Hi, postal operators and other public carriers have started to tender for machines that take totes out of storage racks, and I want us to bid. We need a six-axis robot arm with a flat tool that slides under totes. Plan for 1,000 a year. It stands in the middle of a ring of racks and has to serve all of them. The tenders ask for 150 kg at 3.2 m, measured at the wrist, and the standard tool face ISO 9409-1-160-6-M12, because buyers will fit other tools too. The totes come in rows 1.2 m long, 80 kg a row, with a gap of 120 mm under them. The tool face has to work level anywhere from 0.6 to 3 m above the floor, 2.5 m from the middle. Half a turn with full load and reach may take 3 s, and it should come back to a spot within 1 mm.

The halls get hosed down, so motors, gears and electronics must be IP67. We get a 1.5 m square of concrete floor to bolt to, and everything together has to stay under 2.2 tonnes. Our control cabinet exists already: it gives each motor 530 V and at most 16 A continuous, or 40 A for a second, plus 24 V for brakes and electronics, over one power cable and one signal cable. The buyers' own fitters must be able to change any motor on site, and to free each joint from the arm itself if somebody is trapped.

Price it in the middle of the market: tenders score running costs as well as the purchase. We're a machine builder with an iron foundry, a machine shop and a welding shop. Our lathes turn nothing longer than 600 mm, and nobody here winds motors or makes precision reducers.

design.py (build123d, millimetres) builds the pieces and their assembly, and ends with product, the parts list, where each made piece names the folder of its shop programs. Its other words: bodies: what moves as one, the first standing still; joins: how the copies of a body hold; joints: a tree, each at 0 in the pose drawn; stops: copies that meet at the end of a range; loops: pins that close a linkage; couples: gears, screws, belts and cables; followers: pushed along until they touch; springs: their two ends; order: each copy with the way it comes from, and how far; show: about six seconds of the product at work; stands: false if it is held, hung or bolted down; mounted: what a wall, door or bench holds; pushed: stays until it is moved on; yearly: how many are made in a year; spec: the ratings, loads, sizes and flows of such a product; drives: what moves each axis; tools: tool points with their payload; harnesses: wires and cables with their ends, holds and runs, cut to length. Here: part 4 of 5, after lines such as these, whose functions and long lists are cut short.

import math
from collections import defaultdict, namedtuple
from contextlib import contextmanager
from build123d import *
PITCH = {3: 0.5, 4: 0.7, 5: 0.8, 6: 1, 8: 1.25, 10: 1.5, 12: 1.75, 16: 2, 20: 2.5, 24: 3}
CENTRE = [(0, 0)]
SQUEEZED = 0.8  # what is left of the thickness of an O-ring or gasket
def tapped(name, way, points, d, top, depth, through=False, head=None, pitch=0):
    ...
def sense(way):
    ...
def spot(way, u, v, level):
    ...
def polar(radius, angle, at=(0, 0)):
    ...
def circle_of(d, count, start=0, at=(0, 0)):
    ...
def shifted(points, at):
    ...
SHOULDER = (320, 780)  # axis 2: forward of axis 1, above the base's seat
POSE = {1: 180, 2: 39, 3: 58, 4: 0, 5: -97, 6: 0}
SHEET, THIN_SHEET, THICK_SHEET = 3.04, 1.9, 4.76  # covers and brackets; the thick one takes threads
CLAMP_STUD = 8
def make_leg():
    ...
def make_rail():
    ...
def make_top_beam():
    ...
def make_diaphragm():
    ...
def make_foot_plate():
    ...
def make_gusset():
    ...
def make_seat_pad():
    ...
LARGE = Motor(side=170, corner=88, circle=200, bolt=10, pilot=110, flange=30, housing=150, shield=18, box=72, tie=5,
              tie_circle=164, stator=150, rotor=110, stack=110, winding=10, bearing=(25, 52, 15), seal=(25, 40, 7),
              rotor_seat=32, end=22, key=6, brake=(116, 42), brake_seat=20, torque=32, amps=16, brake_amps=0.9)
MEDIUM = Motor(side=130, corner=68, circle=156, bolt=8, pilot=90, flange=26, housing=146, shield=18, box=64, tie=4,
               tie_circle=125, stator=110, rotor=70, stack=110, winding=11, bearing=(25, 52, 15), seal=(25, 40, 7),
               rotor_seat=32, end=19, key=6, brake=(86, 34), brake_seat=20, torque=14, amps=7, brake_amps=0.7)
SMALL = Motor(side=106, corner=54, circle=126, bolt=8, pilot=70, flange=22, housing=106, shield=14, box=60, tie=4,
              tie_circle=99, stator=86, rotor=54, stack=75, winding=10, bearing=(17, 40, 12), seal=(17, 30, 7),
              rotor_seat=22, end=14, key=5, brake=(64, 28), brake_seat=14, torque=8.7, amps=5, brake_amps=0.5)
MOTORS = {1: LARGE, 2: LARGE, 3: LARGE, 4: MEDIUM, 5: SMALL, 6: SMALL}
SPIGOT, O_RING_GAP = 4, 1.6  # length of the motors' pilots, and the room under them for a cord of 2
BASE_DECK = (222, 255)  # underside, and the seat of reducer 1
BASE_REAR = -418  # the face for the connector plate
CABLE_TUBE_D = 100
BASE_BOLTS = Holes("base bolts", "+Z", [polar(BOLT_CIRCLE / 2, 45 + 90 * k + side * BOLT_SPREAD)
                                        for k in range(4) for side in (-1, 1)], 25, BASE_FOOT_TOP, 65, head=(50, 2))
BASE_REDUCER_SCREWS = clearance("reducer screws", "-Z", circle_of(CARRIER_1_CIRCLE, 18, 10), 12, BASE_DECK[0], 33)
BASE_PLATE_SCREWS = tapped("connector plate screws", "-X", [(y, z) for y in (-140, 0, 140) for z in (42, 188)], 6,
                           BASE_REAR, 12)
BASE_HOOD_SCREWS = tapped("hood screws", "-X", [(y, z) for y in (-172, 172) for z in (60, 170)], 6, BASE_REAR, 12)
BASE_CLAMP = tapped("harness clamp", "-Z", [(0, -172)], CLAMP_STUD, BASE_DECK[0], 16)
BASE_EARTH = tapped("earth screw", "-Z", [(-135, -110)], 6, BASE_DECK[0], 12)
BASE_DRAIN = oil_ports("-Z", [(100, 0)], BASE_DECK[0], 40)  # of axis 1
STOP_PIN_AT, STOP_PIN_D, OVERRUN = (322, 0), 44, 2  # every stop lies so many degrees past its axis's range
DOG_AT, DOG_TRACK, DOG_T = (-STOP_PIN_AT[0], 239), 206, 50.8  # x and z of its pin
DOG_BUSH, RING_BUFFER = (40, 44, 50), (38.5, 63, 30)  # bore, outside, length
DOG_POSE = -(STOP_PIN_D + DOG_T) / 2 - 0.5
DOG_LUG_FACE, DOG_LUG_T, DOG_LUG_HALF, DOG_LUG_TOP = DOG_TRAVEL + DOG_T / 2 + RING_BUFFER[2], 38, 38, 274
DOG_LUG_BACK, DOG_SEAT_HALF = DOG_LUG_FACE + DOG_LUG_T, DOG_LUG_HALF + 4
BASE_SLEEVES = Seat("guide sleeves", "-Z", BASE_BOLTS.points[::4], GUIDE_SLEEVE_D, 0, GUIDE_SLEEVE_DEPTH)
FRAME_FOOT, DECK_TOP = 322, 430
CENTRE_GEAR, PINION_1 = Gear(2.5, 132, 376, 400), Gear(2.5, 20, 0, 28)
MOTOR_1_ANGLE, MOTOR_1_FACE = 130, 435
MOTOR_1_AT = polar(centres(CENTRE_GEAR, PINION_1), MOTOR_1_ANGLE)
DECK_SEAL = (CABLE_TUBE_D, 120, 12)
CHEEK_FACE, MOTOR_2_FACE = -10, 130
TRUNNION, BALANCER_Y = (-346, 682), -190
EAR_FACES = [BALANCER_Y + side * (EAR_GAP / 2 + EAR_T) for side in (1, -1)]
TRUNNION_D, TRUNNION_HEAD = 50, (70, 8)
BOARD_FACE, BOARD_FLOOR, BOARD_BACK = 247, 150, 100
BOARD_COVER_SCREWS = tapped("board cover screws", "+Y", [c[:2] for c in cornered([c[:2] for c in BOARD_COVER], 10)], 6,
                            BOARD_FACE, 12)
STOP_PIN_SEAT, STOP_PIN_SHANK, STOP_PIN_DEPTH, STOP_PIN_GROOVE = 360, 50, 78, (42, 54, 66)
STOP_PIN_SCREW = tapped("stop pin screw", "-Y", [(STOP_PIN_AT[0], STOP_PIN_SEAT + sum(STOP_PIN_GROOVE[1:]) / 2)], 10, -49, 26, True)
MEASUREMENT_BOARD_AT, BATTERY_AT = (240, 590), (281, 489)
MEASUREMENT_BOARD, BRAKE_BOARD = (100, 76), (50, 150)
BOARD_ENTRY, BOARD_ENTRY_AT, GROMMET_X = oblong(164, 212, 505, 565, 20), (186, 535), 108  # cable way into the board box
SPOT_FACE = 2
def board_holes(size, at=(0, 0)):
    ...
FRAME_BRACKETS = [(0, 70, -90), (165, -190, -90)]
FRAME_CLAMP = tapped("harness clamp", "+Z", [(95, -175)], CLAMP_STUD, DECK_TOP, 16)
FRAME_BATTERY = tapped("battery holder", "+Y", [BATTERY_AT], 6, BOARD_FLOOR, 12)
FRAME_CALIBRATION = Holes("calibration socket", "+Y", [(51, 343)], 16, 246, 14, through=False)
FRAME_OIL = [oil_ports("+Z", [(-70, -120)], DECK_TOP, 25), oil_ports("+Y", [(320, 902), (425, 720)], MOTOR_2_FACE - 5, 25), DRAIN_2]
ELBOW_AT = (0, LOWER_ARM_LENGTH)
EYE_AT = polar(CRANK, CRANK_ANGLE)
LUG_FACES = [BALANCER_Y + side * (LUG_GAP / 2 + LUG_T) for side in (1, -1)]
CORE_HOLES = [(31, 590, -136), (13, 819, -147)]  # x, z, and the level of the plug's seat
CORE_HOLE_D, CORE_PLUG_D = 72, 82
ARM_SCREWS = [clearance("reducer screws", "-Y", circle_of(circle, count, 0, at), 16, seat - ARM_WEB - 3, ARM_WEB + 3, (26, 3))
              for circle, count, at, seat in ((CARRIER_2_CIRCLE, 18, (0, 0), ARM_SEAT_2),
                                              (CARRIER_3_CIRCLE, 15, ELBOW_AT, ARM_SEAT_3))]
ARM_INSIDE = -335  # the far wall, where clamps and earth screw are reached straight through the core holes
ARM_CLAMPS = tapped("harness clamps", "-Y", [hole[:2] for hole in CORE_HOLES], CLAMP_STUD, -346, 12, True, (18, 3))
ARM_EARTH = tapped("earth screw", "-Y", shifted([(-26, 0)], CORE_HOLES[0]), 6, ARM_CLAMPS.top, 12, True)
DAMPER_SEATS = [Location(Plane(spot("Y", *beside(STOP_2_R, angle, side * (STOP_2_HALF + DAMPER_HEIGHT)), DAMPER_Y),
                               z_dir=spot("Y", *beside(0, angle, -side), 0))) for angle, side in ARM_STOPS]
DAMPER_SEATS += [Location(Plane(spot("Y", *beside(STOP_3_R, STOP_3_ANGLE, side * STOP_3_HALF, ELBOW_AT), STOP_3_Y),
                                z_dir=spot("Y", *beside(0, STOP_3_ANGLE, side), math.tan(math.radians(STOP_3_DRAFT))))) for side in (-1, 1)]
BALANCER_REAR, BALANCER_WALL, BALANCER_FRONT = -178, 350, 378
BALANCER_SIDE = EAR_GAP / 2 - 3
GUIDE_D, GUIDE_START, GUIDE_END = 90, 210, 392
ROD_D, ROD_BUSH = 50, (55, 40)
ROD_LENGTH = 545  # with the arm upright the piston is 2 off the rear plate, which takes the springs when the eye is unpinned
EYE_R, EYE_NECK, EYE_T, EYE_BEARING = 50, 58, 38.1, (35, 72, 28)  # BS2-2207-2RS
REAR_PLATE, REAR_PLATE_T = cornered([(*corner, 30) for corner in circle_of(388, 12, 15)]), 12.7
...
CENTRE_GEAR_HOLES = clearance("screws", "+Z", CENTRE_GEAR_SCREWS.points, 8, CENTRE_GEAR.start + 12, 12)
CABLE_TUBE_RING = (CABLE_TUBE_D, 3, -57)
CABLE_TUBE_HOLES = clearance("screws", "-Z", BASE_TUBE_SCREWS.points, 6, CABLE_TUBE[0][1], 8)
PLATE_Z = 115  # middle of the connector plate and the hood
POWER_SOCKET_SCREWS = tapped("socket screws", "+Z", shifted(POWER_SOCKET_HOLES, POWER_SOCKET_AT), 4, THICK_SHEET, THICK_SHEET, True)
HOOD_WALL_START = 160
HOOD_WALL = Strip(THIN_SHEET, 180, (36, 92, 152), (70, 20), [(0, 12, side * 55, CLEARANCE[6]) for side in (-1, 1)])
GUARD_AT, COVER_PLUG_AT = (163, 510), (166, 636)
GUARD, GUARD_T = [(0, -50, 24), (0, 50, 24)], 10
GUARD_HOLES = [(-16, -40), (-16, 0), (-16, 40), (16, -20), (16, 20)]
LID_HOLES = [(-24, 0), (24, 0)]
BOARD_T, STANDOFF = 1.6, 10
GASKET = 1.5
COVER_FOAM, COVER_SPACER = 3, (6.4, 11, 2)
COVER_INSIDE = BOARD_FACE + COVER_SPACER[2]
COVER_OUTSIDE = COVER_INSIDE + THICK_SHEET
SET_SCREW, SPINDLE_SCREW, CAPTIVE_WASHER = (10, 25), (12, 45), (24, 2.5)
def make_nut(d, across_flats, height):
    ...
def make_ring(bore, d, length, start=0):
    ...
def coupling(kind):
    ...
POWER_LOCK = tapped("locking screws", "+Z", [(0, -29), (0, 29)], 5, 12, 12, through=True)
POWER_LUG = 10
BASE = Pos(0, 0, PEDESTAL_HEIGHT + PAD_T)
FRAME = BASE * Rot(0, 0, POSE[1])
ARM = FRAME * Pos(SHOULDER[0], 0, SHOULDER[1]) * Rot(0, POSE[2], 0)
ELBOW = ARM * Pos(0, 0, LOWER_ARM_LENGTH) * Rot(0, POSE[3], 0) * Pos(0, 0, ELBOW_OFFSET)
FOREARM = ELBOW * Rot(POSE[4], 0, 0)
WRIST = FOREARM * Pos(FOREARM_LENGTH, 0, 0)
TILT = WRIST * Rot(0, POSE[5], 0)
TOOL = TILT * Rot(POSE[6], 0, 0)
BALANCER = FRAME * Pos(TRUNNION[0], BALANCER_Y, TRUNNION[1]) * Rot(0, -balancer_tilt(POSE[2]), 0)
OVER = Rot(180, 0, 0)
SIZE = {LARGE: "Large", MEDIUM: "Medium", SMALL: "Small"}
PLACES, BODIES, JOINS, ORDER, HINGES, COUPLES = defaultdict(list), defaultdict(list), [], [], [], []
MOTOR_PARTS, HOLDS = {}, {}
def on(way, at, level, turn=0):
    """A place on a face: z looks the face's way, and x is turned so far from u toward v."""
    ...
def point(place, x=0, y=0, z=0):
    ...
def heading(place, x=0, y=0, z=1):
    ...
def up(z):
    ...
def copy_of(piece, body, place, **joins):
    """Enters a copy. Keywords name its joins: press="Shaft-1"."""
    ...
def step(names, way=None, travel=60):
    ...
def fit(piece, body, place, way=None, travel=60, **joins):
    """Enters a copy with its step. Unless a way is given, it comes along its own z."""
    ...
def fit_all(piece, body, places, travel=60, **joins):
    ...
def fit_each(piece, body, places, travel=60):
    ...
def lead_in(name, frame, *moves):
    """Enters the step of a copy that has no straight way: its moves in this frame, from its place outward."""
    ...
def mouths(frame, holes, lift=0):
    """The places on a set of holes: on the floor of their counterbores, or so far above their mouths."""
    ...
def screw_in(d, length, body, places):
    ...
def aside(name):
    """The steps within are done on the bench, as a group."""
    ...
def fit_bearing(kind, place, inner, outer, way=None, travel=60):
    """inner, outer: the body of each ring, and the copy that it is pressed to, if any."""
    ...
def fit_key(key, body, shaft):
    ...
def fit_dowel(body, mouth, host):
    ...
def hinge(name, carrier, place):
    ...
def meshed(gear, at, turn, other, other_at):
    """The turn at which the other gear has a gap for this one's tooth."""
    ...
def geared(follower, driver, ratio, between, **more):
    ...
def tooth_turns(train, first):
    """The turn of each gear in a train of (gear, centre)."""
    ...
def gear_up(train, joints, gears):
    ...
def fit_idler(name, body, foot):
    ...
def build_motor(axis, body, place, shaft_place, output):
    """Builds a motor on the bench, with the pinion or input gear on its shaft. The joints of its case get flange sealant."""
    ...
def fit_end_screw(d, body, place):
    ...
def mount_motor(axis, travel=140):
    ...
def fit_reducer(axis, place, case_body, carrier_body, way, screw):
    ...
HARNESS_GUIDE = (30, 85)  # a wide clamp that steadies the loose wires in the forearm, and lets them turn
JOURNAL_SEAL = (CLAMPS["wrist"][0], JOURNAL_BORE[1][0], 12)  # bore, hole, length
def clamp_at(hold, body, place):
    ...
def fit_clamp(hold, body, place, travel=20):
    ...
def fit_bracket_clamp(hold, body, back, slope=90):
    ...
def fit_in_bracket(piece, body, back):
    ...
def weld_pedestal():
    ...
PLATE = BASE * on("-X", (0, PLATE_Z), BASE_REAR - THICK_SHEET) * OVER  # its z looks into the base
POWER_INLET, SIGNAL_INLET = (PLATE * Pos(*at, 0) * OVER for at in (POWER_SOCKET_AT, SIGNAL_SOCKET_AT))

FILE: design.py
def build_axis_1():
    down = [0, 0, -1]
    turn = meshed(CENTRE_GEAR, (0, 0), 0, PINION_1, MOTOR_1_AT)
    pinion = build_motor(1, "frame", FRAME * on("+Z", MOTOR_1_AT, MOTOR_1_FACE), FRAME * on("+Z", MOTOR_1_AT, MOTOR_1_FACE, turn), "Pinion 1")
    with aside("reducer 1"):
        carrier = fit_reducer(1, FRAME * up(FRAME_FOOT), "frame", "base", None, None)
        fit(f"O-ring {CABLE_TUBE_D - 1}x{CABLE_TUBE_RING[1]}", "base", FRAME * up(FRAME_FOOT + CABLE_TUBE_RING[2]), down, 20)
        sleeve = fit("Reducer 1 input", "centre gear", FRAME, travel=100)
        gear = fit("Centre gear", "centre gear", FRAME)
        screw_in(8, 25, "centre gear", mouths(FRAME, CENTRE_GEAR_HOLES))
    with aside("dog"):
        dog = fit("Stop dog", "stop dog", BASE * on("-Y", DOG_AT, DOG_POSE + DOG_T / 2))
        fit("Dog bush", "stop dog", BASE * on("-Y", DOG_AT, DOG_POSE + DOG_BUSH[2] / 2), press=dog)
    with aside("base"):
        base = fit("Base", "base", BASE)
        step(["@dog"], [0, 0, 1], 80)
        buffers = [fit("Ring buffer", "base", BASE * on(way, DOG_AT, -sense(way) * DOG_LUG_FACE), [0, 0, 1], 80) for way in ("+Y", "-Y")]
        fit("Dog pin", "base", BASE * on("-Y", DOG_AT, 0), travel=2 * DOG_LUG_BACK + 10, press=[base, *buffers])
    with aside("turret"):  # built upside down
        frame = fit("Frame", "frame", FRAME)
        fit("Stop pin", "frame", FRAME * Pos(*STOP_PIN_AT, STOP_PIN_SEAT), down, 90)
        fit("Set screw", "frame", FRAME * on("-Y", STOP_PIN_SCREW.points[0], -STOP_PIN_GROOVE[0] / 2 - SET_SCREW[1]), travel=30)
        step(["@reducer 1"], down, 200)
        screw_in(16, 40, "frame", mouths(FRAME * up(FRAME_FOOT), REDUCERS[1].case_holes))
        fit(f"O-ring {DRAIN_RING}x2", "base", FRAME * Pos(*DRAIN_1_AT, BASE_DECK[1] + O_RING_GAP / 2), down, 20)
        step(["@base"], down, 120)
        fit_all("Oil plug", "base", mouths(BASE, BASE_DRAIN))
        screw_in(12, 50, "base", mouths(BASE, BASE_REDUCER_SCREWS))
        fit("Cable tube", "base", BASE, down, 450)
        screw_in(6, 16, "base", mouths(BASE, CABLE_TUBE_HOLES))
        fit_clamp("base", "base", mouths(BASE, BASE_CLAMP)[0])
        fit("Earth screw", "base", mouths(BASE, BASE_EARTH, 1)[0])
        fit("Seal 100", "frame", FRAME * up(DECK_TOP) * OVER, [0, 0, 1], press=frame)
    fit_all("Guide sleeve", "base", [BASE * Pos(*at, 0) for at in BASE_SLEEVES.points])
    step(["@turret"], [0, 0, 1])
    fit_each("Washer M24", "base", mouths(BASE, BASE_BOLTS))
    fit_each("Base bolt", "base", mouths(BASE, BASE_BOLTS, 4), 105)
    mount_motor(1)
    for hold, slope, (x, y, angle) in zip(("axis 1", "shoulder"), (90, 45), FRAME_BRACKETS):
        fit_bracket_clamp(hold, "frame", FRAME * on("+Z", (x, y), DECK_TOP, angle), slope)
    fit_clamp("deck", "frame", mouths(FRAME, FRAME_CLAMP)[0] * Rot(0, 0, -90))
    for ports in FRAME_OIL:
        fit_all("Oil plug", "frame", mouths(FRAME, ports))
    fit("Small plug", "frame", mouths(FRAME, FRAME_CALIBRATION)[0], press=frame)
    hinge("centre gear", "frame", FRAME * up(CENTRE_GEAR.start))
    geared("centre gear", "axis 1", REDUCERS[1].ratio, [sleeve, carrier], unit=True)
    geared("rotor 1", "centre gear", -CENTRE_GEAR.teeth / PINION_1.teeth, [pinion, gear])


def build_axis_2():
    place, right = FRAME * on("+Y", SHOULDER, MOTOR_2_FACE, 180), heading(FRAME, 0, -1, 0)
    gear = build_motor(2, "frame", place, place, "Reducer 2 input")
    case = FRAME * on("+Y", SHOULDER, CHEEK_FACE)
    carrier = fit_reducer(2, case, "frame", "lower arm", right, (12, 50))
    PLACES["Reducer 2 carrier"][0] = ARM * on("+Y", (0, 0), CHEEK_FACE)
    with aside("lower arm"):
        arm = fit("Lower arm", "lower arm", ARM)
        for hold, at in zip(("arm foot", "arm head"), ARM_CLAMPS.points):
            fit_clamp(hold, "lower arm", ARM * on("+Y", at, ARM_INSIDE + 1, 90), 260)
        fit("Earth screw", "lower arm", ARM * on("+Y", ARM_EARTH.points[0], ARM_INSIDE + 1), travel=260)
        fit_each("Damper", "lower arm", [ARM * seat for seat in DAMPER_SEATS], 16)
    step(["@lower arm"], right, 100)
    screw_in(16, 50, "lower arm", mouths(ARM, ARM_SCREWS[0]))
    mount_motor(2)
    geared("rotor 2", "axis 2", REDUCERS[2].ratio, [gear, carrier], unit=True)
    return arm


def build_balancer():
    along, forward, rearward = BALANCER * on("+X", (0, 0), 0), heading(BALANCER, 1, 0, 0), heading(BALANCER, -1, 0, 0)
    eye_at = BALANCER * on("+Y", (balancer_length(POSE[2]), 0), 0)
    rear = BALANCER * on("-X", (0, 0), BALANCER_REAR)
    with aside("rod"):
        fit("Piston rod", "rod", along * up(PISTON_X))
        fit("Eye stud", "rod", along * up(PISTON_X + ROD_LENGTH + 20))
        eye = fit("Rod eye", "rod", eye_at, forward)
        fit_bearing("Eye bearing", eye_at * up(-EYE_BEARING[2] / 2), ("lower arm",), ("rod", eye))
        fit_each("Eye spacer", "lower arm", [eye_at, eye_at * OVER])
    with aside("balancer"):  # closed in a press
        housing = fit("Balancer housing", "balancer", BALANCER)
        guide = fit("Rod guide", "balancer", along, travel=180)
        screw_in(8, 20, "balancer", mouths(along, GUIDE_HOLES))
        fit("Rod bush", "balancer", along * up(GUIDE_END - ROD_BUSH[1]), press=guide)
        fit("Rod bush", "balancer", along * up(GUIDE_START), rearward, 440, press=guide)
        step(["@rod"], forward, 480)
        for name, spring in SPRINGS.items():
            fit(name, "balancer", along * up(PISTON_X - spring.seat), rearward, 540)
        fit("Piston", "rod", along * up(PISTON_X), rearward, 140)
        screw_in(20, 60, "rod", [along * up(PISTON_X + PISTON[0][1]) * OVER])
        fit("Rear plate", "balancer", rear)
        screw_in(10, 35, "balancer", mouths(rear, REAR_PLATE_HOLES))
        fit("Rear cap", "balancer", rear * up(REAR_PLATE_T))
        screw_in(6, 16, "balancer", mouths(rear * up(REAR_PLATE_T), REAR_CAP_HOLES))
        for way in ("+Y", "-Y"):
            fit("Trunnion bush", "balancer", BALANCER * on(way, (0, 0), sense(way) * BALANCER_SIDE), press=housing)
    step(["@balancer"], heading(BALANCER), 400)
    for way, face in zip(("+Y", "-Y"), EAR_FACES):
        fit("Trunnion pin", "frame", FRAME * on(way, TRUNNION, face - sense(way) * TRUNNION_HEAD[1]), travel=70, press="Frame-1")
    head = ARM * on("-Y", EYE_AT, LUG_FACES[1] + SPOT_FACE)
    fit("Eye pin", "lower arm", head, travel=130)
    fit("End washer M16", "lower arm", head * up(-LUG_SPAN) * OVER, travel=10)
    screw_in(16, 30, "lower arm", [head * up(-LUG_SPAN - 3) * OVER])


def build_elbow():
    forward, rearward = heading(ELBOW, 1, 0, 0), heading(ELBOW, -1, 0, 0)
    train = [(WHEEL_4, (0, 0)), (IDLER, IDLER_4_AT), (PINION_4, MOTOR_4_AT)]
    turns, reducer_4 = tooth_turns(train, 0), ELBOW * on("-X", (0, 0), CASE_4_FACE)
    motor_3 = ELBOW * on("+Y", AXIS_3_AT, MOTOR_3_FACE)
    input_3 = build_motor(3, "elbow", motor_3, motor_3, "Reducer 3 input")
    pinion = build_motor(4, "elbow", ELBOW * on("+X", MOTOR_4_AT, MOTOR_4_FACE, -90), ELBOW * on("+X", MOTOR_4_AT, MOTOR_4_FACE, turns[2]), "Pinion 4")
    with aside("upper arm"):
        housing = fit("Elbow housing", "elbow", ELBOW)
        ring, _ = fit_bearing("Bearing NCF2930", ELBOW * on("+X", (0, 0), FRONT_BEARING_X), ("forearm",), ("elbow", housing), travel=90)
        spindle = fit("Spindle", "forearm", FOREARM, forward, 460, press=ring)
        fit("Seal 180", "elbow", ELBOW * on("-X", (0, 0), ELBOW_FRONT), forward, press=housing)
        carrier_4 = fit_reducer(4, reducer_4, "elbow", "forearm", rearward, (8, 30))
        screw_in(10, 80, "forearm", mouths(reducer_4, REDUCERS[4].carrier_holes))
        input_4 = fit("Reducer 4 input", "wheel 4", reducer_4, travel=70)
        wheel = fit("Wheel 4", "wheel 4", reducer_4)
        screw_in(6, 30, "wheel 4", mouths(reducer_4, WHEEL_4_HOLES))
        hinge("wheel 4", "elbow", reducer_4 * OVER)
        fit("Cable sleeve", "forearm", FOREARM * on("-X", (0, 0), SPINDLE_END), travel=140, press=spindle)
        idler = fit_idler("elbow idler", "elbow", ELBOW * on("-X", IDLER_4_AT, IDLER_4_FOOT, turns[1]))
        fit_all("Dowel 6x16", "elbow", [ELBOW * on("-X", at, CASE_SPLIT + 8) for at in GEAR_COVER_DOWELS.points], press=housing)
        cover = fit("Gear cover", "elbow", ELBOW, rearward, 90)  # on flange sealant
        screw_in(6, 30, "elbow", mouths(ELBOW, GEAR_COVER_HOLES))
        fit("Seal 60", "elbow", ELBOW * on("+X", (0, 0), COVER_BOSS), rearward, press=cover)
        for ports in (GEAR_COVER_OIL, ELBOW_OIL, BARREL_OIL):
            fit_all("Oil plug", "elbow", mouths(ELBOW, ports))
        fit_dowel("forearm", FOREARM * on("+X", SPINDLE_DOWEL, TUBE_START), spindle)
        tube = fit("Forearm tube", "forearm", FOREARM, forward)
        for (y, z), seat in zip(SPINDLE_CUTS[0].points, mouths(FOREARM, SPINDLE_CUTS[0], FOREARM_FLANGE_T)):
            lead_in(copy_of("Spindle screw", "forearm", seat), FOREARM, (SPINDLE_SCREW[1], 0, 0), (0, -y, -z), (COLLAR - TUBE_START, 0, 0))
        fit("Clamp {}x{}".format(*HARNESS_GUIDE), "forearm", FOREARM * on("+Y", (TUBE_WINDOW_X, 0), 0.5 - TUBE_INSIDE), travel=210)
        carrier = fit_reducer(3, ELBOW * on("+Y", AXIS_3_AT, ELBOW_FACE), "elbow", "lower arm", heading(ELBOW, 0, -1, 0), (12, 50))
        PLACES["Reducer 3 carrier"][0] = ARM * on("+Y", ELBOW_AT, ELBOW_FACE)
    step(["@upper arm"], heading(ELBOW, 0, 1, 0), 100)
    screw_in(16, 50, "lower arm", mouths(ARM, ARM_SCREWS[1]))
    mount_motor(3)
    mount_motor(4)
    fit_clamp("elbow", "elbow", mouths(ELBOW, ELBOW_CLAMP)[0] * Rot(0, 0, 90))
    fit_clamp("hose", "elbow", mouths(ELBOW, ELBOW_CLAMP)[1])
    for hold, (y, z, angle) in zip(("axis 4", "gear cover"), COVER_BRACKETS):
        fit_bracket_clamp(hold, "elbow", ELBOW * on("-X", (y, z), COVER_BACK, angle))
    fit_dowel("forearm", FOREARM * on("+X", FOREARM_DOWEL, COLLAR), tube)
    extender = fit("Extender", "forearm", FOREARM, forward)
    fit_each("Screw M12x40", "forearm", mouths(FOREARM, EXTENDER_CUTS[0], FOREARM_FLANGE_T))
    fit_dowel("forearm", FOREARM * on("+X", FOREARM_DOWEL, EXTENDER_END), extender)
    clamp = clamp_at("forearm", "forearm", FOREARM * on("+Y", EXTENDER_CLAMP.points[0], EXTENDER_CLAMP.top + EXTENDER_CLAMP.depth))
    lead_in(clamp, FOREARM, (0, 33, 0), (90, 0, 0))
    geared("rotor 3", "axis 3", -REDUCERS[3].ratio, [input_3, carrier], unit=True)
    geared("wheel 4", "axis 4", REDUCERS[4].ratio, [input_4, carrier_4], unit=True)
    gear_up(train, ("wheel 4", "elbow idler", "rotor 4"), (wheel, idler, pinion))


def build_wrist():
    left, right, ahead = heading(WRIST, 0, 1, 0), heading(WRIST, 0, -1, 0), heading(TILT, 1, 0, 0)
    train = [(WHEEL_5, (0, 0)), (IDLER, IDLERS_AT[0]), (IDLER, IDLERS_AT[1]), (PINION_5, MOTOR_5_AT)]
    turns = tooth_turns(train, 0)
    motor_6, reducer_5 = TILT * on("-X", (0, 0), MOTOR_6_FACE), WRIST * on("-Y", (0, 0), CASE_5_FACE)
    pinion = build_motor(5, "forearm", WRIST * on("+Y", MOTOR_5_AT, MOTOR_5_FACE, 180), WRIST * on("+Y", MOTOR_5_AT, MOTOR_5_FACE, turns[3]), "Pinion 5")
    input_6 = build_motor(6, "tilt", motor_6, motor_6, "Reducer 6 input")
    with aside("tilting body"):
        body = fit("Tilt body", "tilt", TILT)
        mount_motor(6, 230)
        carrier_6 = fit_reducer(6, TILT * on("-X", (0, 0), CASE_6_FACE), "tilt", "flange", ahead, (8, 30))
        fit_all("Small oil plug", "tilt", mouths(TILT, TILT_OIL))
    with aside("input 5"):  # the bare shaft stands on the anvil of the press
        input_5 = fit("Reducer 5 input", "wheel 5", reducer_5)
        fit_key(INPUT_5_KEY, "wheel 5", reducer_5)
        gears = [fit("Wheel 5", "wheel 5", WRIST * on("-Y", (0, 0), GEAR_PLANE), press=input_5)]
        fit_end_screw(INPUT_5_THREAD.d, "wheel 5", WRIST * on("-Y", (0, 0), GEAR_PLANE - WHEEL_5.end))
    with aside("wrist"):
        housing = fit("Wrist housing", "forearm", WRIST)
        step(["@tilting body"], heading(WRIST, 1, 0, 0), 260)
        fit_all(f"O-ring {SCREW_RING}x2", "tilt", mouths(TILT, TILT_CARRIER_SCREWS, O_RING_GAP / 2), 90, press=body)
        carrier_5 = fit_reducer(5, reducer_5, "forearm", "tilt", right, (8, 30))
        PLACES["Reducer 5 carrier"][0] = TILT * on("-Y", (0, 0), CASE_5_FACE)
        screw_in(10, 80, "tilt", mouths(PLACES["Reducer 5 carrier"][0], REDUCERS[5].carrier_holes))
        journal = fit("Journal", "tilt", TILT * on("+Y", (0, 0), 0, TONGUE_ANGLE), press=body)
        fit_bearing("Bearing 6010", WRIST * on("+Y", (0, 0), JOURNAL_BEARING_Y), ("tilt", journal), ("forearm", housing), left)
        step(["@input 5"], right, 70)
        hinge("wheel 5", "forearm", reducer_5 * OVER)
        for name, at, turn in zip(("front idler", "rear idler"), IDLERS_AT, turns[1:]):
            gears.append(fit_idler(name, "forearm", WRIST * on("-Y", at, WRIST_RIGHT, turn)))
        mount_motor(5, 330)
        fit_clamp("wrist", "forearm", mouths(WRIST, WRIST_CLAMP)[0])
        fit_clamp("coil", "forearm", mouths(WRIST, COIL_CLAMP)[0])
        fit("Wrist gear cover", "forearm", WRIST, right)  # on flange sealant
        screw_in(6, 25, "forearm", mouths(WRIST, WRIST_COVER_HOLES))
        fit_all("Oil plug", "forearm", mouths(WRIST, WRIST_COVER_OIL))
        fit_clamp("hose end", "forearm", mouths(WRIST, WRIST_COVER_CLAMP)[0] * Rot(0, 0, 50))
        fit_in_bracket("Tool socket", "forearm", WRIST * on("-Y", SOCKET_BRACKET[:2], GEAR_COVER_TOP, SOCKET_BRACKET[2]))
    step(["@wrist"], heading(WRIST, 1, 0, 0), 30)
    fit_each("Screw M12x35", "forearm", mouths(WRIST, WRIST_CUTS[1], FOREARM_FLANGE_T))
    geared("wheel 5", "axis 5", REDUCERS[5].ratio, [input_5, carrier_5], unit=True)
    gear_up(train, ("wheel 5", "front idler", "rear idler", "rotor 5"), [*gears, pinion])
    geared("rotor 6", "axis 6", -REDUCERS[6].ratio, [input_6, carrier_6], unit=True)

def build_tool():
    along, (width, height, _) = TOOL * on("+X", (0, 0), 0), BLADE_RAIL
    fit_dowel("flange", along * Pos(*CARRIER_6_DOWEL, FLANGE_SEAT), "Reducer 6 carrier-1")
    flange = fit("Tool flange", "flange", along)
    screw_in(8, 25, "flange", mouths(along, TOOL_FLANGE_HOLES))
    fit("Dowel 12x24", "flange", mouths(along, TOOL_DOWEL, -13)[0], press=flange)
    fit("Tool adapter", "flange", along)
    screw_in(12, 35, "flange", mouths(along, TOOL_SCREWS, ADAPTER_HOLES.depth))
    with aside("blade"):  # TIG welded
        plate = fit("Tool plate", "flange", along * up(ADAPTER_END))
        rails = []
        for side, turn in ((1, 0), (-1, 180)):
            rail = along * Pos(side * (BLADE_WIDTH - width) / 2, BLADE_TOP - height / 2, BLADE_START) * Rot(0, 0, turn)
            rails.append(fit("Blade rail", "flange", rail, weld=plate))
            fit("Blade cheek", "flange", rail * on("+X", (0, 0), width / 2, 90), weld=[plate, rails[-1]])
        fit("Blade deck", "flange", TOOL * Pos(BLADE_START, 0, BLADE_TOP), weld=[plate, *rails])
        fit("Blade end", "flange", along * Pos(0, BLADE_TOP, BLADE_START + BLADE_LENGTH), weld=rails)
    step(["@blade"], heading(along))
    fit_each("Screw M10x40", "flange", mouths(along, ADAPTER_SCREWS, TOOL_PLATE_T))


def fit_board(piece, seat, size):
    posts = [seat * Pos(*at, 0) for at in board_holes(size)]
    fit_all("Standoff", "frame", posts, 10)
    fit(piece, "frame", seat * up(STANDOFF), travel=110)
    screw_in(3, 6, "frame", [post * up(STANDOFF + BOARD_T) for post in posts])


def fit_electrics(arm):
    fit_board("Measurement board", FRAME * on("+Y", MEASUREMENT_BOARD_AT, BOARD_FLOOR - SPOT_FACE), MEASUREMENT_BOARD)
    fit("Battery", "frame", mouths(FRAME, FRAME_BATTERY)[0], travel=120)
    # Both seals ride on the harness. Its plugs go through the bare openings first, and the seals are pressed in behind them.
    fit("Grommet", "frame", FRAME, heading(FRAME, -1, 0, 0), 30, press="Frame-1")
    mouth = TILT * on("+Y", (0, 0), JOURNAL_MOUTH)
    seal = fit("Journal seal", "tilt", mouth, travel=20, press="Journal-1")
    HOLDS["journal"] = {"by": seal, "after": seal, "at": point(mouth, 0, 0, 1 - JOURNAL_SEAL[2] / 2), "along": heading(mouth)}
    fit_clamp("tongue", "tilt", mouths(PLACES["Journal"][0], TONGUE_CLAMP)[0], 13)
    HOLDS["tongue"]["after"] = HOLDS["tongue"]["by"]
    with aside("connector plate"):
        fit("Connector plate", "base", PLATE)
        fit("Power socket", "base", POWER_INLET)
        screw_in(4, 8, "base", [PLATE * Pos(*at, -4) * OVER for at in POWER_SOCKET_SCREWS.points])
        fit("Round socket", "base", SIGNAL_INLET)
        fit("Socket nut", "base", SIGNAL_INLET * up(-THICK_SHEET) * OVER)
    for axis, parts in MOTOR_PARTS.items():
        parts["plugs"] = {kind: copy_of(f"{kind} plug", parts["body"], parts["outlets"][kind]) for kind in reversed(parts["sockets"])}
        for kind, plug in parts["plugs"].items():
            if (axis, kind) == (5, "Feedback"):  # through the opening under the cable cover
                lead_in(plug, WRIST, (-25, 0, 0), (0, 160, 0))
            else:
                step([plug], heading(parts["outlets"][kind]), 15)
    fit("Cap gasket", "tilt", TILT * on("-X", (0, 0), TILT_REAR), travel=90)
    fit("Tilt cap", "tilt", TILT * Pos(-SQUEEZED * GASKET, 0, 0), heading(TILT, -1, 0, 0), 90)
    fit_all("Screw M6x25", "tilt", mouths(TILT, TILT_CAP_SCREWS, TILT_CAP_HOLES.depth + SQUEEZED * GASKET), 110)
    rearward = [-1, 0, 0]
    step(["@connector plate"], rearward)
    screw_in(6, 12, "base", mouths(BASE, BASE_PLATE_SCREWS, THICK_SHEET))
    fit("Power plug", "base", POWER_INLET)
    screw_in(5, 20, "base", mouths(POWER_INLET, POWER_LOCK, POWER_LUG))
    fit("Round plug", "base", SIGNAL_INLET)
    with aside("hood"):  # TIG welded
        roof = fit("Hood roof", "base", BASE * on("+Z", (BASE_REAR, 0), PLATE_Z + HOOD_WALL.width / 2, 180))
        for side, turn in ((1, 0), (-1, 180)):
            fit("Hood wall", "base", BASE * on("-X", (side * HOOD_WALL_START, PLATE_Z), BASE_REAR, turn), [0, 0, -1], weld=roof)
    step(["@hood"], rearward, 130)
    fit_each("Screw M6x12", "base", mouths(BASE, BASE_HOOD_SCREWS, THIN_SHEET), 300)
    outside = COVER_OUTSIDE + SQUEEZED * GASKET
    with aside("board cover"):
        fit("Board cover", "frame", FRAME)
        fit_board("Brake board", FRAME * on("-Y", GUARD_AT, COVER_INSIDE), BRAKE_BOARD)
        fit("Guard gasket", "frame", FRAME * on("+Y", GUARD_AT, COVER_OUTSIDE))
        fit("Button guard", "frame", FRAME * on("+Y", GUARD_AT, outside))
        screw_in(4, 16, "frame", [FRAME * on("+Y", at, outside + GUARD_T) for at in shifted(GUARD_HOLES, GUARD_AT)])
        fit("Lid gasket", "frame", FRAME * on("+Y", BATTERY_AT, COVER_OUTSIDE))
        fit("Battery lid", "frame", FRAME * on("+Y", BATTERY_AT, outside))
        screw_in(4, 10, "frame", [FRAME * on("+Y", at, outside + THICK_SHEET) for at in shifted(LID_HOLES, BATTERY_AT)])
        fit("Vent plug", "frame", FRAME * on("+Y", COVER_PLUG_AT, COVER_OUTSIDE))
    gasket = fit("Cover gasket", "frame", FRAME, heading(FRAME, 0, 1, 0))
    fit_all("Cover spacer", "frame", mouths(FRAME, BOARD_COVER_SCREWS), press=gasket)
    step(["@board cover"], heading(FRAME, 0, 1, 0))
    screw_in(6, 16, "frame", mouths(FRAME, BOARD_COVER_SCREWS, COVER_OUTSIDE - BOARD_FACE))
    fit_all("Core plug", "lower arm", [ARM * on("+Y", (x, z), level) for x, z, level in CORE_HOLES], press=arm)
    fit("Tube lid", "forearm", FOREARM * on("+Y", (TUBE_WINDOW_X, 0), TUBE_WINDOW_FACE))
    screw_in(5, 8, "forearm", mouths(FOREARM, TUBE_LID_SCREWS, THIN_SHEET))
    fit("Cable cover", "forearm", WRIST, heading(WRIST, 0, 1, 0))
    screw_in(6, 25, "forearm", mouths(WRIST, CABLE_COVER_HOLES))


weld_pedestal()  # MAG fillet welds
build_axis_1()
LOWER_ARM = build_axis_2()
build_balancer()
build_elbow()
build_wrist()
fit_electrics(LOWER_ARM)
build_tool()


# ======================================================================================================================
# Wiring. The cabinet, with the drives, contactors and stop buttons, is a unit of its own, and fuses its rails:
#   motors     six inverters, 530 V from a 750 V link: 16 A each to motors 1 to 3, 7 A to 4, 5 A to 5 and 6, and 2.5 times
#              that for the half second of a start; power socket, pins 1 to 24. The windings give 2 N m an ampere or
#              less, so the highest back voltage is 463 V, on motor 2 at 3,825 rpm
#   earth      a core to each motor's stator; pins 28 and 29 to the base and the lower arm
#   brakes     24 V, 4.4 A: power socket, pins 25 to 27, then through the brake board to each motor's plug
#   measuring  24 V, 0.4 A: signal socket to the measurement board, which feeds and reads resolvers and thermistors
#              through twisted pairs, and grounds their screens
#   tool       24 V, 0.5 A: signal socket, through the hose, to the tool socket
#   backup     3.6 V: battery to the measurement board
# ======================================================================================================================
PHASES = {"U": "brown", "V": "black", "W": "grey"}
CORE_COLOURS = ("white", "brown", "green", "yellow", "grey", "pink", "blue", "red", "black")  # the last sleeves the screen's drain wire
LINK_NETS = ("+24V", "GND", "TX+", "TX-", "RX+", "RX-", "PTC0", "PTC6", "GND")
TOOL_NETS = ("+24V_TOOL", "0V_TOOL", "TOOL_IN", "TOOL_OUT")
ROUND, SIGNAL_SOCKET, SIGNAL_PLUG = "M23 17", "Round socket-1", "Round plug-1"
MOTOR_PLUGS = {"Motor": "M23 8", "Feedback": "M12 12"}
SOCKET_PINS = {"Motor": [(1, -5.2), (4.8, -2.3), (4.8, 2.3), (1, 5.2), (-5.2, -1.6), (-5.2, 1.6)], "Feedback": circle_of(5.8, 9, -80)}
MOTOR_6_PLUGS = {"motor 6": ("Mini-Fit 2x2", (0, 20, 191)), "feedback 6": ("Micro-Fit 2x6", (0, -20, 190))}


def feedback_nets(n):
    """Four pairs and their screen."""
    return f"EXC{n}", "GND", f"SIN{n}+", f"SIN{n}-", f"COS{n}+", f"COS{n}-", f"PTC{n - 1}", f"PTC{n}", "GND"


def way(frame, *points):
    return [point(frame, *p) for p in points]


def end_at(copy, by, place, at, out, **more):
    return {"on": copy, "by": by, "at": point(place, *at), "out": heading(place, *out), **more}


def breakout(frame, at, along):
    return {"at": point(frame, *at), "along": heading(frame, *along)}


def sleeved(*via, cover="sleeve"):
    return {"via": list(via), "cover": cover}


def screened(start, start_pin, end, end_pin, nets):
    return {"kind": f"{len(nets)}x0.14 screened twisted-pair robot cable for 360 degrees a metre", "d": 5.4 if len(nets) > 4 else 4.4, "from": start, "to": end,
            "cores": [[net, str(start_pin + k), str(end_pin + k), CORE_COLOURS[k], 0.1] for k, net in enumerate(nets)]}


def motor_6_plug(name, side, **more):
    (kind, at), parts = MOTOR_6_PLUGS[name], MOTOR_PARTS[6]
    return end_at(parts["resolver"], kind, parts["place"], at, (side, 0, 0), row=heading(parts["place"], 0, 1, 0), **more)


def arm_harness():
    earth, arm_earth, motor_6 = mouths(BASE, BASE_EARTH)[0], ARM * on("+Y", ARM_EARTH.points[0], ARM_INSIDE, 90), MOTOR_PARTS[6]["place"]
    ends = {"power": end_at("Connector plate-1", "heavy-duty 32", POWER_INLET, (0, 0, -12), (0, 0, -1), drawn="Power socket-1", amps=40),
            "signal": end_at("Connector plate-1", ROUND, SIGNAL_INLET, (0, 0, -10), (0, 0, -1), drawn=SIGNAL_SOCKET),
            "earth": end_at("Earth screw-1", "ring M6", earth, (0, 0, 0), (1, 0, 0), row=heading(earth)),
            "arm earth": end_at("Earth screw-2", "ring M6", arm_earth, (0, 0, 0), (1, 0, 0), row=heading(arm_earth)),
            "tool": end_at("Tool socket-1", "lead", PLACES["Tool socket"][0], (0, 0, -TOOL_SOCKET_LENGTH), (0, 0, -1)),
            **{name: motor_6_plug(name, 1) for name in MOTOR_6_PLUGS},
            **{f"{name} {k}": {"board": f"{name.capitalize()} board-1", "ref": f"J{k}", "keyed": "by the length of its branch and a label"}
               for name in ("brake", "measurement") for k in (1, 2, 3)}}
    wires = [[net, f"power.{25 + k}", f"brake 1.{k + 1}", f"1 mm2 flex {colour}", amps]
             for k, (net, colour, amps) in enumerate((("+24V_BRAKE", "red", 0.9), ("RELEASE", "orange", 4.4), ("0V", "blue", 4.4)))]
    wires += [["PE", f"power.{pin}", f"{end}.1", "4 mm2 flex ETFE 600 V green-yellow"] for pin, end in ((28, "earth"), (29, "arm earth"))]
    cables = [screened("signal", 1, "measurement 1", 1, LINK_NETS), screened("signal", 14, "tool", 1, TOOL_NETS)]
    for n, m in MOTORS.items():
        parts, motor, size, plug, channel = MOTOR_PARTS[n], f"motor {n}", {LARGE: 4, MEDIUM: 1.5, SMALL: 1}[m], 2 + (n - 1) // 3, (n - 1) % 3
        feedback = f"feedback {n}"
        fine, first, first_signal = (motor, 5, 1) if parts["sockets"] else (feedback, 1, 3)
        for kind, socket in parts["sockets"].items():
            ends[f"{kind.lower()} {n}"] = end_at(socket, MOTOR_PLUGS[kind], parts["outlets"][kind], (0, 0, PLUG_END), (0, 0, 1),
                                                 drawn=parts["plugs"][kind], keyed="by the length of its branch and a label")
        wires += [[f"{phase}{n}", f"power.{4 * n - 3 + k}", f"{motor}.{k + 1}", f"{size} mm2 flex ETFE 600 V {colour}", m.amps]
                  for k, (phase, colour) in enumerate(PHASES.items())]
        wires += [["PE", f"power.{4 * n}", f"{motor}.4", f"{size} mm2 flex ETFE 600 V green-yellow"],
                  [f"BRAKE{n}", f"brake {plug}.{2 * channel + 1}", f"{fine}.{first}", "0.5 mm2 flex red", m.brake_amps],
                  ["0V", f"brake {plug}.{2 * channel + 2}", f"{fine}.{first + 1}", "0.5 mm2 flex blue", m.brake_amps]]
        cables.append(screened(f"measurement {plug}", 10 * channel + 1, feedback, first_signal, feedback_nets(n)))
    holds = {**HOLDS, "board box": {"by": "Grommet-1", "after": "Grommet-1", **breakout(FRAME, (GROMMET_X, *BOARD_ENTRY_AT), (1, 0, 0))},
             "elbow fork": breakout(ELBOW, (175, 215, 10), (0, 0, -1)), "tilt fork": breakout(motor_6, (63, 0, 135), (0, 0, 1))}
    # Across axes 1, 4 and 5 the wires run loose and greased, so that each twists by itself, and their clamps are shut with the
    # axis on its zero marks. Under axis 1 a loop lies inside the base; under the cable cover a coil winds and unwinds round axis 5.
    runs = [sleeved("power", 480, "base"), ["signal", 480, "base"], ["base", 230, "earth"],
            ["base", 1080, *way(BASE, (150, -95, 105), (150, 75, 100), (20, 145, 100), (-75, 80, 110), (-35, 10, 160), (0, 0, 260)), "axis 1"],
            sleeved("axis 1", 325, *way(FRAME, (15, 25, 590), (45, 90, 675)), "motor 1", cover="white sleeve"),
            sleeved("axis 1", 635, *way(FRAME, (0, 70, 580), (5, 210, 645), (45, 320, 735), (120, 380, 775)), "motor 2", cover="white sleeve"),
            sleeved("axis 1", 290, *way(FRAME, (15, 55, 555), (35, 150, 540)), "board box"),
            sleeved("board box", 330, *way(FRAME, (52, 150, 548), (62, 95, 580), (80, 110, 640)), "feedback 1", cover="white sleeve"),
            sleeved("board box", 500, *way(FRAME, (35, 186, 565), (16, 208, 638), (52, 308, 728), (120, 348, 772)), "feedback 2", cover="white sleeve"),
            ["board box", 110, *way(FRAME, (150, 180, 500)), "brake 1"], ["board box", 110, "brake 2"],
            ["board box", 120, *way(FRAME, (170, 182, 510)), "brake 3"],
            ["board box", 140, *way(FRAME, (175, 212, 560)), "measurement 1"], ["board box", 165, *way(FRAME, (205, 212, 550)), "measurement 2"],
            ["board box", 205, *way(FRAME, (185, 200, 560), (222, 220, 600)), "measurement 3"],
            sleeved("axis 1", 290, *way(FRAME, (45, -35, 545), (90, -100, 485)), "deck", 235, *way(FRAME, (95, -290, 440)), "shoulder", 1000,
                    *way(FRAME, (260, -385, 620)), *way(ARM, (0, -310, 0), (15, -280, 150)), "arm foot", 235, "arm head", 1150,
                    *way(ARM, (5, -292, 1160), (0, -370, 1280)), *way(ELBOW, (40, -400, -50), (110, -270, 170)), "elbow", 350,
                    *way(ELBOW, (150, 160, 160)), "elbow fork"),
            sleeved("elbow fork", 265, *way(ELBOW, (195, 205, -150)), "motor 3"),
            sleeved("elbow fork", 335, *way(ELBOW, (150, 270, -110), (70, 265, -140)), "motor 4"),
            ["elbow fork", 265, *way(ELBOW, (192, 180, -150)), "feedback 3"],
            ["elbow fork", 360, *way(ELBOW, (145, 280, -115), (45, 268, -145)), "feedback 4"],
            sleeved("elbow fork", 795, *way(ELBOW, (140, 290, -160), (-40, 275, -190), (-230, 140, -140)), "gear cover", 295,
                    *way(ELBOW, (-465, 52, -65)), "axis 4"),
            ["axis 4", 1390, "forearm"], sleeved("forearm", 200, "motor 5"), ["forearm", 195, "feedback 5"],
            sleeved("forearm", 435, *way(WRIST, (-520, 30, 25), (-450, 115, 20), (-350, 145, 0)), "wrist"),
            sleeved("wrist", 530, *way(WRIST, (-150, 114, -35), (-20, 110, -74), (66, 110, -36), (66, 112, 36)), "coil"),
            ["coil", 560, *way(WRIST, (-100, 134, 35), (-100, 154, -35), (-15, 162, -68), (60, 158, -36), (62, 150, 35), (0, 145, 68)), "tongue"],
            ["tongue", 145, *way(PLACES["Journal"][0], (48, -40, 150), (18, -40, 156), (2, -14, 146)), "journal"],
            ["journal", 90, *way(TILT, (-15, 72, 0)), "tilt fork"], ["tilt fork", 90, "motor 6"], ["tilt fork", 90, "feedback 6"],
            ["arm foot", 215, *way(ARM, (-10, -305, 680)), "arm earth"],
            ["elbow", 445, *way(ELBOW, (70, 85, 220), (-110, 80, 280)), "hose"],
            sleeved("hose", 2030, *way(ELBOW, (100, -20, 345), (270, -70, 365), (490, -160, 395), (680, -300, 360)),
                    *way(WRIST, (-690, -400, 210), (-470, -360, -10), (-290, -275, -160), (-165, -245, -165)), "hose end", cover="conduit 17"),
            ["hose end", 156, "tool"]]
    return {"name": "Arm", "after": "Battery-1", "ends": ends, "holds": holds, "runs": runs, "wires": wires, "cables": cables}


def motor_units(n):
    """The leads (net, pin, size, amps) of a motor's winding, thermistor, brake and resolver, their copy, and where they leave it."""
    m, parts = MOTORS[n], MOTOR_PARTS[n]
    brake_top, winding = levels(m)[1] + m.brake[1], m.flange + REGISTER + 1 + 2 * m.winding + m.stack
    size = 2.5 if m is LARGE else 0.75
    phases = [(f"{phase}{n}", 1 + k, f"{size} mm2 PTFE {colour}", m.amps) for k, (phase, colour) in enumerate(PHASES.items())]
    coil = [(f"BRAKE{n}", 5, "AWG22 PTFE red", m.brake_amps), ("0V", 6, "AWG22 PTFE blue", m.brake_amps)]
    fine = [(net, 7 + k, f"AWG26 PTFE {CORE_COLOURS[k]}", 0.1) for k, net in enumerate(feedback_nets(n))]
    return {"stator": ([*phases, ("PE", 4, f"{size} mm2 PTFE green-yellow")], parts["stator"], (*lead_holes(m)[0], winding)),
            "thermistor": (fine[6:8], parts["stator"], (*lead_holes(m)[1], winding)),
            "brake": (coil, parts["brake"], (*polar(m.brake[0] / 2 - 2, -35), brake_top)),
            "resolver": (fine[:6] + fine[8:], parts["resolver"], (-17, 0, brake_top + RESOLVER[1]))}


def motor_leads(n):
    """They are soldered into the motor's two sockets, and each joint is sleeved. Winding and brake go to the power socket,
    resolver and thermistor to the feedback socket, before that goes in. The phases have a hole in the shield to themselves."""
    m, parts = MOTORS[n], MOTOR_PARTS[n]
    place, brake_top, high = parts["place"], levels(m)[1] + m.brake[1], socket_level(m) + 7
    gap, low = math.hypot(*lead_holes(m)[0]), socket_level(m) - FEEDBACK_DROP
    ways = {"stator": [(*polar(m.stator / 2 - 14, 45), high), (*lead_holes(m)[0], brake_top)],
            "thermistor": [(*polar(gap, -35), low - 2), (*polar(gap, -70), low - 2)], "brake": [],
            "resolver": [(*polar(gap, -30), low + 4), (*polar(gap, -65), brake_top + 4), (*polar(28, -110), high + 2)]}
    lengths = {LARGE: (198, 188, 46, 180), MEDIUM: (155, 150, 36, 145), SMALL: (128, 125, 30, 125)}[m]
    for (unit, (wires, copy, root)), length in zip(motor_units(n).items(), lengths):
        kind, size, skipped = ("Motor", M23, 0) if unit in ("stator", "brake") else ("Feedback", M12, 6)
        outlet, wires = parts["outlets"][kind], [(net, pin - skipped, *rest) for net, pin, *rest in wires]
        pins = {pin: SOCKET_PINS[kind][pin - 1] for _, pin, *_ in wires}
        middle = [sum(along) / len(pins) for along in zip(*pins.values())]
        ends = {"socket": end_at(parts["sockets"][kind], "solder", outlet, (*middle, -size.stud), (0, 0, -1),
                                 pins={str(pin): point(outlet, *at, -size.stud) for pin, at in pins.items()}),
                unit: end_at(copy, "lead", place, root, (0, 0, 1), **({"pitch": 2.6} if m is LARGE and unit == "stator" else {}))}
        yield {"name": f"Motor {n} {unit} leads", "after": parts["sockets"]["Motor"], "ends": ends,
               "runs": [["socket", length, *way(place, *ways[unit]), unit]],
               "wires": [[net, f"socket.{pin}", f"{unit}.{k + 1}", *rest] for k, (net, pin, *rest) in enumerate(wires)]}


def motor_6_leads():
    """They end in two plugs under the tilt cap, one for the winding and one for the low voltages. The stator's leads
    get their plugs once they are through the shield."""
    parts, units, (winding, thermistor) = MOTOR_PARTS[6], motor_units(6), lead_holes(SMALL)
    place = parts["place"]
    roots = {unit: end_at(copy, "lead", place, root, (0, 0, 1)) for unit, (_, copy, root) in units.items()}

    def thermistor_plug(side, **more):
        return end_at(parts["brake"], "Micro-Fit 2x1", place, (*polar(34, -LEAD_ANGLE), 160), (0, 0, side), **more)

    def leads(name, plug, first_pin, runs, **ends):
        return {"name": f"{name} 6 leads", "after": parts["resolver"], "ends": {"plug": plug, **{unit: roots[unit] for unit in runs}, **ends},
                "runs": [["plug", length, *way(place, *points), unit] for unit, (length, *points) in runs.items()],
                "wires": [[net, f"plug.{pin - first_pin + 1}", f"{unit}.{k + 1}", *rest]
                          for unit in runs for k, (net, pin, *rest) in enumerate(units[unit][0])]}

    return [leads("Motor", motor_6_plug("motor 6", -1, mates="Arm.motor 6", fitted_in_place=True), 1, {"stator": (150, (-48, 36, 186), (*winding, 165))}),
            leads("Thermistor", thermistor_plug(-1, mates="Feedback 6 leads.thermistor", fitted_in_place=True), 13, {"thermistor": (32,)}),
            leads("Feedback", motor_6_plug("feedback 6", -1, mates="Arm.feedback 6"), 5,
                  {"thermistor": (70, (-28, -32, 194)), "brake": (110, (-34, -36, 200), (14, -34, 200)), "resolver": (80, (-38, -12, 204))},
                  thermistor=thermistor_plug(1))]


def battery_lead():
    ends = {"battery": end_at("Battery-1", "lead", PLACES["Battery"][0], (0, -14.5, 60), (0, -1, 0)), "board": {"board": "Measurement board-1", "ref": "J4"}}
    return {"name": "Battery lead", "after": "Battery-1", "ends": ends, "runs": [["battery", 90, *way(FRAME, (275, 208, 545)), "board"]],
            "wires": [["VBAT", "battery.1", "board.1", "AWG26 red", 0.05], ["GND", "battery.2", "board.2", "AWG26 black", 0.05]]}


def floor_cable(name, d, end, inlet):
    x, y, z = point(inlet)
    ends = {"robot": end, "cabinet": {"by": "open", "at": [x - 260, y + 620, d / 2], "out": [0, -1, 0]}}
    return {"name": name, "ends": ends, "runs": [["robot", 1450, [x - 260, y, z - 170], [x - 170, y + 80, 330], [x - 240, y + 380, 60], "cabinet"]],
            "cables": [{"kind": f"ready-made grey {name.lower()}", "d": d, "from": "robot", "to": "cabinet"}]}


HARNESSES = [arm_harness(), *(leads for n in range(1, 6) for leads in motor_leads(n)), *motor_6_leads(), battery_lead(),
             floor_cable("Power cable", 24, end_at("Power socket-1", "heavy-duty 32", POWER_INLET, (0, 0, 112), (0, 0, 1), drawn="Power plug-1", amps=40),
                         POWER_INLET),
             floor_cable("Signal cable", 10, end_at(SIGNAL_SOCKET, ROUND, SIGNAL_INLET, (0, 0, PLUG_END), (0, 0, 1), drawn=SIGNAL_PLUG), SIGNAL_INLET)]
# ======================================================================================================================
# List of pieces
# ======================================================================================================================
WHITE, GREY, BLACK = "#e4e4e0 paint", "#c2c4c5 paint", "black paint"
IRON, CAST_ALUMINIUM, MILD, ALLOY = "ductile iron", "aluminium A356", "mild steel S235", "alloy steel 42CrMo4"
GEAR_STEEL, SHEET_STEEL, ALUMINIUM = "case-hardening steel 16MnCr5", "steel DC01", "aluminium 6061-T6"
MADE = [
    (MILD, GREY, "Foot plate", "Leg", "Gusset", "Rail", "Top beam", "Diaphragm", "Seat pad"),
    (IRON, WHITE, "Base", "Frame", "Lower arm", "Balancer housing", "Elbow housing", "Forearm tube", "Extender", "Wrist housing",
     "Tilt body", "Rod guide"),
    (IRON, "steel", "Spindle", "Piston"),
    (CAST_ALUMINIUM, WHITE, "Gear cover", "Cable cover", "Wrist gear cover", "Tilt cap"),
    (GEAR_STEEL, "steel", "Centre gear", "Pinion 1", "Pinion 4", "Wheel 4", "Pinion 5", "Idler", "Wheel 5"),
    (ALLOY, "steel", *(f"{size} motor shaft" for size in SIZE.values()), "Idler pin", "Journal", "Cable sleeve", "Eye pin", "Eye spacer",
     "Guide sleeve"),
    (ALLOY, WHITE, "Rod eye", "Trunnion pin"),
    (ALLOY, "blackened steel", "Tool flange", "Stop pin"),
    (ALLOY, "zinc steel", "Dog pin"),
    ("hardened shaft steel", "chrome", "Piston rod"),
    ("spring steel 51CrV4", BLACK, *SPRINGS),
    (MILD, WHITE, "Rear plate"),
    (MILD, "zinc steel", "Cable tube"),
    (SHEET_STEEL, WHITE, "Board cover", "Battery lid", "Harness bracket"),
    (SHEET_STEEL, "zinc steel", "Connector plate"),
    (SHEET_STEEL, "#66758a paint", "Hood wall", "Hood roof"),
    (SHEET_STEEL, BLACK, "Tube lid"),
    (ALUMINIUM, WHITE, "Rear cap", *(f"{size} motor {piece}" for size in SIZE.values() for piece in ("flange", "shield"))),
    ("aluminium 6063-T6", WHITE, *(f"{size} motor {piece}" for size in SIZE.values() for piece in ("housing", "box"))),
    ("aluminium 5052-H32", WHITE, *(f"{size} motor cover" for size in SIZE.values())),
    (ALUMINIUM, "aluminium", "Tool adapter", "Tool plate", "Blade rail", "Blade deck", "Blade end", "Blade cheek"),
    ("acetal (POM)", "black plastic", "Button guard"),
    ("rubber NBR", "light grey rubber", "Lid gasket", "Cap gasket"),
    ("foam", "light grey rubber", "Cover gasket"),  # closed-cell EPDM
    ("silicone", "black rubber", "Guard gasket"),
    ("steel C45", "steel", "Bearing cup 52", "Bearing cup 40"),
    ("structural steel S355", WHITE, "Stop dog"),
    ("FR4", "green", "Measurement board", "Brake board"),
]
PIECES = {name: {"folder": name.lower().replace(" ", "_"), "material": material, "finish": finish}
          for material, finish, *names in MADE for name in names}


def buy(piece, name, finish="steel", grams=None, material=None, threads=None):
    entry = {"bought": name, "finish": finish, "grams": grams, "material": material, "threads": threads}
    PIECES[piece] = {key: value for key, value in entry.items() if value}


def stud(d, length, pitch=None):
    return {"male": True, "d": d, "pitch": pitch or PITCH[d], "from": [0, 0, 0], "to": [0, 0, -length]}


def threads_of(holes):
    return [{"male": False, "d": holes.d, "pitch": holes.pitch, "from": list(spot(holes.way, *at, holes.top)),
             "to": list(spot(holes.way, *at, holes.top - sense(holes.way) * holes.depth))} for at in holes.points if holes.kind == "tap"]


def list_bought():
    for piece in PLACES:
        kind, _, size = piece.partition(" ")
        if kind == "Screw":  # class 12.9
            buy(piece, f"ISO4762 {size}", "zinc steel")
        elif kind in ("Washer", "Nut", "Dowel"):
            buy(piece, {"Washer": "ISO7089 ", "Nut": "ISO4032 ", "Dowel": "ISO2338 "}[kind] + size, "zinc steel")
        elif kind == "O-ring":
            buy(piece, f"ORING {size}", "black rubber", material="rubber NBR")
        elif kind == "Clamp":
            buy(piece, f"hinged cable clamp {size}, rubber-lined, M8 stud", "zinc steel", material="steel", threads=[stud(CLAMP_STUD, 12)])
    for key in (end_key(LARGE), end_key(SMALL), brake_key(LARGE), brake_key(SMALL), INPUT_5_KEY):
        buy(f"Key {key.width}x{key.length}", f"parallel key DIN6885 A {key.width} x {key.height} x {key.length}, steel C45", material="steel C45")
    for shaft, d, width in (LARGE.seal, SMALL.seal, SLEEVE_SEAL, DECK_SEAL, FRONT_SEAL):
        buy(f"Seal {shaft}", f"rotary shaft seal {shaft} x {d} x {width}, type A, fkm", "black rubber", material="rubber FKM")
    for kind, name, *weights in (("Bearing 6203", "BEARING 6203", 0, 0), ("Bearing 6205", "BEARING 6205", 0, 0),
                              ("Bearing 6010", "sealed ball bearing 6010-2RS, 50 x 80 x 16", 100, 160),
                              ("Bearing NCF2930", "cylindrical roller bearing NCF2930, 150 x 210 x 36", 1200, 2570),
                              ("Eye bearing", "sealed, greased spherical roller bearing BS2-2207-2RS, 35 x 72 x 28", 160, 360)):
        for ring, grams in zip(("inner ring", "outer ring"), weights):
            buy(f"{kind} {ring}", name, grams=grams, material="bearing steel 100Cr6")
    for m, stator, rotor, brake, holding in ((LARGE, 6500, 7100, 2700, 40), (MEDIUM, 4700, 2500, 1200, 24), (SMALL, 2000, 1100, 500, 10)):
        size = SIZE[m]
        name = f"frameless servo motor {m.stator} x {m.stack}, {m.torque} N m, 530 V {m.amps} A, with thermistor and earth lead"
        buy(f"{size} stator", name, "copper", stator, "electrical steel and copper")
        buy(f"{size} rotor", name, "steel", rotor, "steel with magnets")
        name = f"spring-applied brake {holding} N m, 24 V, bore {m.brake_seat}, {m.brake[0]} x {m.brake[1]}"
        buy(f"{size} brake", name, "blackened steel", 0.8 * brake, "steel", threads_of(tapped("resolver", "+Z", RESOLVER_SCREWS, 3, m.brake[1], 6)))
        buy(f"{size} brake hub", name, "steel", 0.2 * brake, "steel")
    buy("Resolver", "frameless resolver size 15, 7 V, bore 10", grams=90, material="steel")
    buy("Resolver rotor", PIECES["Resolver"]["bought"], grams=30, material="steel")
    for axis, r in REDUCERS.items():
        inputs = {1: threads_of(CENTRE_GEAR_SCREWS), 4: threads_of(WHEEL_4_SCREWS), 5: threads_of(INPUT_5_THREAD)}.get(axis)
        for part, kilograms, threads in zip(("case", "carrier", "input"), r.kilograms, (None, threads_of(r.carrier_holes), inputs)):
            buy(f"Reducer {axis} {part}", f"{r.name}, {r.ratio}:1, with main bearings and seal", WHITE if part == "case" else "steel",
                1000 * kilograms, "steel", threads)
    buy("Anchor stud", "ROD M16x70", "zinc steel")
    buy("Eye stud", "stud DIN976 M20x50, class 10.9, rolled thread", material="steel", threads=[stud(20, 50)])
    buy("Base bolt", "ISO4017 M24x100", "blackened steel")
    buy("Earth screw", "ISO4762 M6x10", "zinc steel")
    for piece, size in (("End washer M4", "4.3 x 20 x 2"), ("End washer M6", "6.4 x 30 x 2"), ("Idler washer", "6.6 x 22 x 2"), ("End washer M16", "17 x 50 x 3")):
        buy(piece, f"large washer {size}", "zinc steel", material="steel")
    for _, d, _ in (LARGE.bearing, SMALL.bearing):
        buy(f"Wave spring {d}", f"wave spring washer {d - 7} x {d - 1} x 0.5, free height {WAVE_FREE}, {WAVES[d][1]} N at {WAVE_ROOM}, for ball bearings",
            material="spring steel")
        PIECES[f"Wave spring {d}"]["flexible"] = True
    buy("Rod bush", "wrapped composite bush 50 x 55 x 40", grams=124, material="steel with sintered bronze and PTFE lining")
    buy("Trunnion bush", "flanged composite bush 50 x 55 x 27", grams=110, material="steel with sintered bronze and PTFE lining")
    buy("Oil plug", "screw plug DIN908 M20x1.5 with captive seal, hexagon socket 10", "blackened steel", 42, "steel", [stud(20, 12, 1.5)])
    buy("Small oil plug", "screw plug DIN908 M10x1 with captive seal, hexagon socket 5", "blackened steel", 7, "steel", [stud(10, 8, 1)])
    buy("Core plug", f"ribbed hole plug {CORE_HOLE_D}", "black plastic", material="LDPE")
    buy("Small plug", "ribbed hole plug 16", "black plastic", material="LDPE")
    buy("Vent plug", "screw-in membrane vent M16x1.5 with O-ring, IP68, hexagon socket 8", "black plastic", material="PA6", threads=[stud(16, 8, 1.5)])
    buy("Cover spacer", "spacer washer {} x {} x {}".format(*COVER_SPACER), "zinc steel", material="steel")
    buy("Grommet", "cable grommet for an opening of 48 x 60, potted round a bundle of 20", "black rubber", material="rubber EPDM")
    buy("Journal seal", "cable grommet for a hole of {1}, potted round a bundle of {0}".format(*JOURNAL_SEAL), "black rubber", material="rubber EPDM")
    buy("Damper", "polyurethane buffer 50 x 30, 90 Shore A, M8 stud", "light grey rubber", 110, "rubber", [stud(8, 14)])
    buy("Ring buffer", "polyurethane ring buffer 63 x 30, 90 Shore A, for a rod of 40", "light grey rubber", material="rubber")
    buy("Dog bush", "wrapped composite bush 40 x 44 x 50", grams=98, material="steel with sintered bronze and PTFE lining")
    buy("Set screw", "ISO4026 M{}x{}".format(*SET_SCREW), "blackened steel")
    buy("Spindle screw", "cap screw M{}x{}, class 12.9, hexagon socket 10, with captive washer of 300 HV".format(*SPINDLE_SCREW), "zinc steel",
        material="steel", threads=[stud(SPINDLE_SCREW[0], SPINDLE_SCREW[1] - CAPTIVE_WASHER[1])])
    buy("Standoff", "male-female hexagon standoff M3 x 10 + 3, brass", "brass", 2, "brass",
        [stud(3, 3), *threads_of(tapped("screw", "+Z", CENTRE, 3, STANDOFF, 7))])
    buy("Battery", "primary backup battery 3.6 V 8 Ah in a screw-cap holder with M6 stud, fused, with leads", "black plastic", 70, "plastic", [stud(6, 10)])
    for piece, kind, rating, back in (("Round", M23, "M23 signal {}, 17 pins of 9 A 125 V", "gland"),
                                      ("Motor", M23, "M23 power {}, 4 pins of 28 A 630 V and 4 of 9 A", "potted back shell"),
                                      ("Feedback", M12, "M12 screened {}, 12 pins of 1.5 A 30 V", "gland for a cable of 5.4")):
        buy(f"{piece} socket", rating.format("panel socket") + f", sealed swivel M{kind.thread}x{kind.pitch}", "nickel", 45 if kind is M23 else 14, "brass",
            [stud(kind.thread, kind.stud, kind.pitch), {**threads_of(coupling(kind))[0], "male": True}])
        buy(f"{piece} plug", rating.format("cable plug") + f", with {back}", "nickel", 70 if kind is M23 else 25, "brass", threads_of(coupling(kind)))
    buy("Tool socket", "panel socket M8x1, 4 pins, with lead and sealing cap", "nickel", 12, "brass", [stud(TOOL_SOCKET_D, TOOL_SOCKET_LENGTH, 1)])
    buy("Sensor nut", "panel nut M8x1", "nickel", 3, "brass", threads_of(tapped("thread", "+Z", CENTRE, TOOL_SOCKET_D, 4, 4, pitch=1)))
    buy("Socket nut", "panel nut M20x1.5", "nickel", 6, "brass", threads_of(tapped("thread", "+Z", CENTRE, M23.thread, 4, 4, pitch=1.5)))
    buy("Power socket", "heavy-duty panel socket, modular, 690 V, 12 pins of 40 A and 20 of 16 A", "grey paint", 220, "aluminium", threads_of(POWER_LOCK))
    buy("Power plug", "heavy-duty hood plug, modular, 690 V, 12 pins of 40 A and 20 of 16 A, with gland", "grey paint", 380, "aluminium")


list_bought()


def copies(piece, shape):
    return [place * shape for place in PLACES[piece]]


if __name__ == "__main__":
    assembly = Compound(children=[
        *copies("Foot plate", make_foot_plate()),  # Foot plate
        *copies("Leg", make_leg()),  # Leg
        *copies("Gusset", make_gusset()),  # Gusset
        *copies("Rail", make_rail()),  # Rail
        *copies("Top beam", make_top_beam()),  # Top beam
        *copies("Diaphragm", make_diaphragm()),  # Diaphragm
        *copies("Seat pad", make_seat_pad()),  # Seat pad
        *copies("Anchor stud", make_ring(0, 16, 70, -70)),  # Anchor stud

        *copies("Washer M16", make_ring(17, 30, 3)),  # Washer M16
        *copies("Nut M16", make_nut(16, 24, 14.8)),  # Nut M16
        *copies("Large motor housing", make_large_motor_housing()),  # Large motor housing
        *copies("Large stator", make_stator(LARGE)),  # Large stator
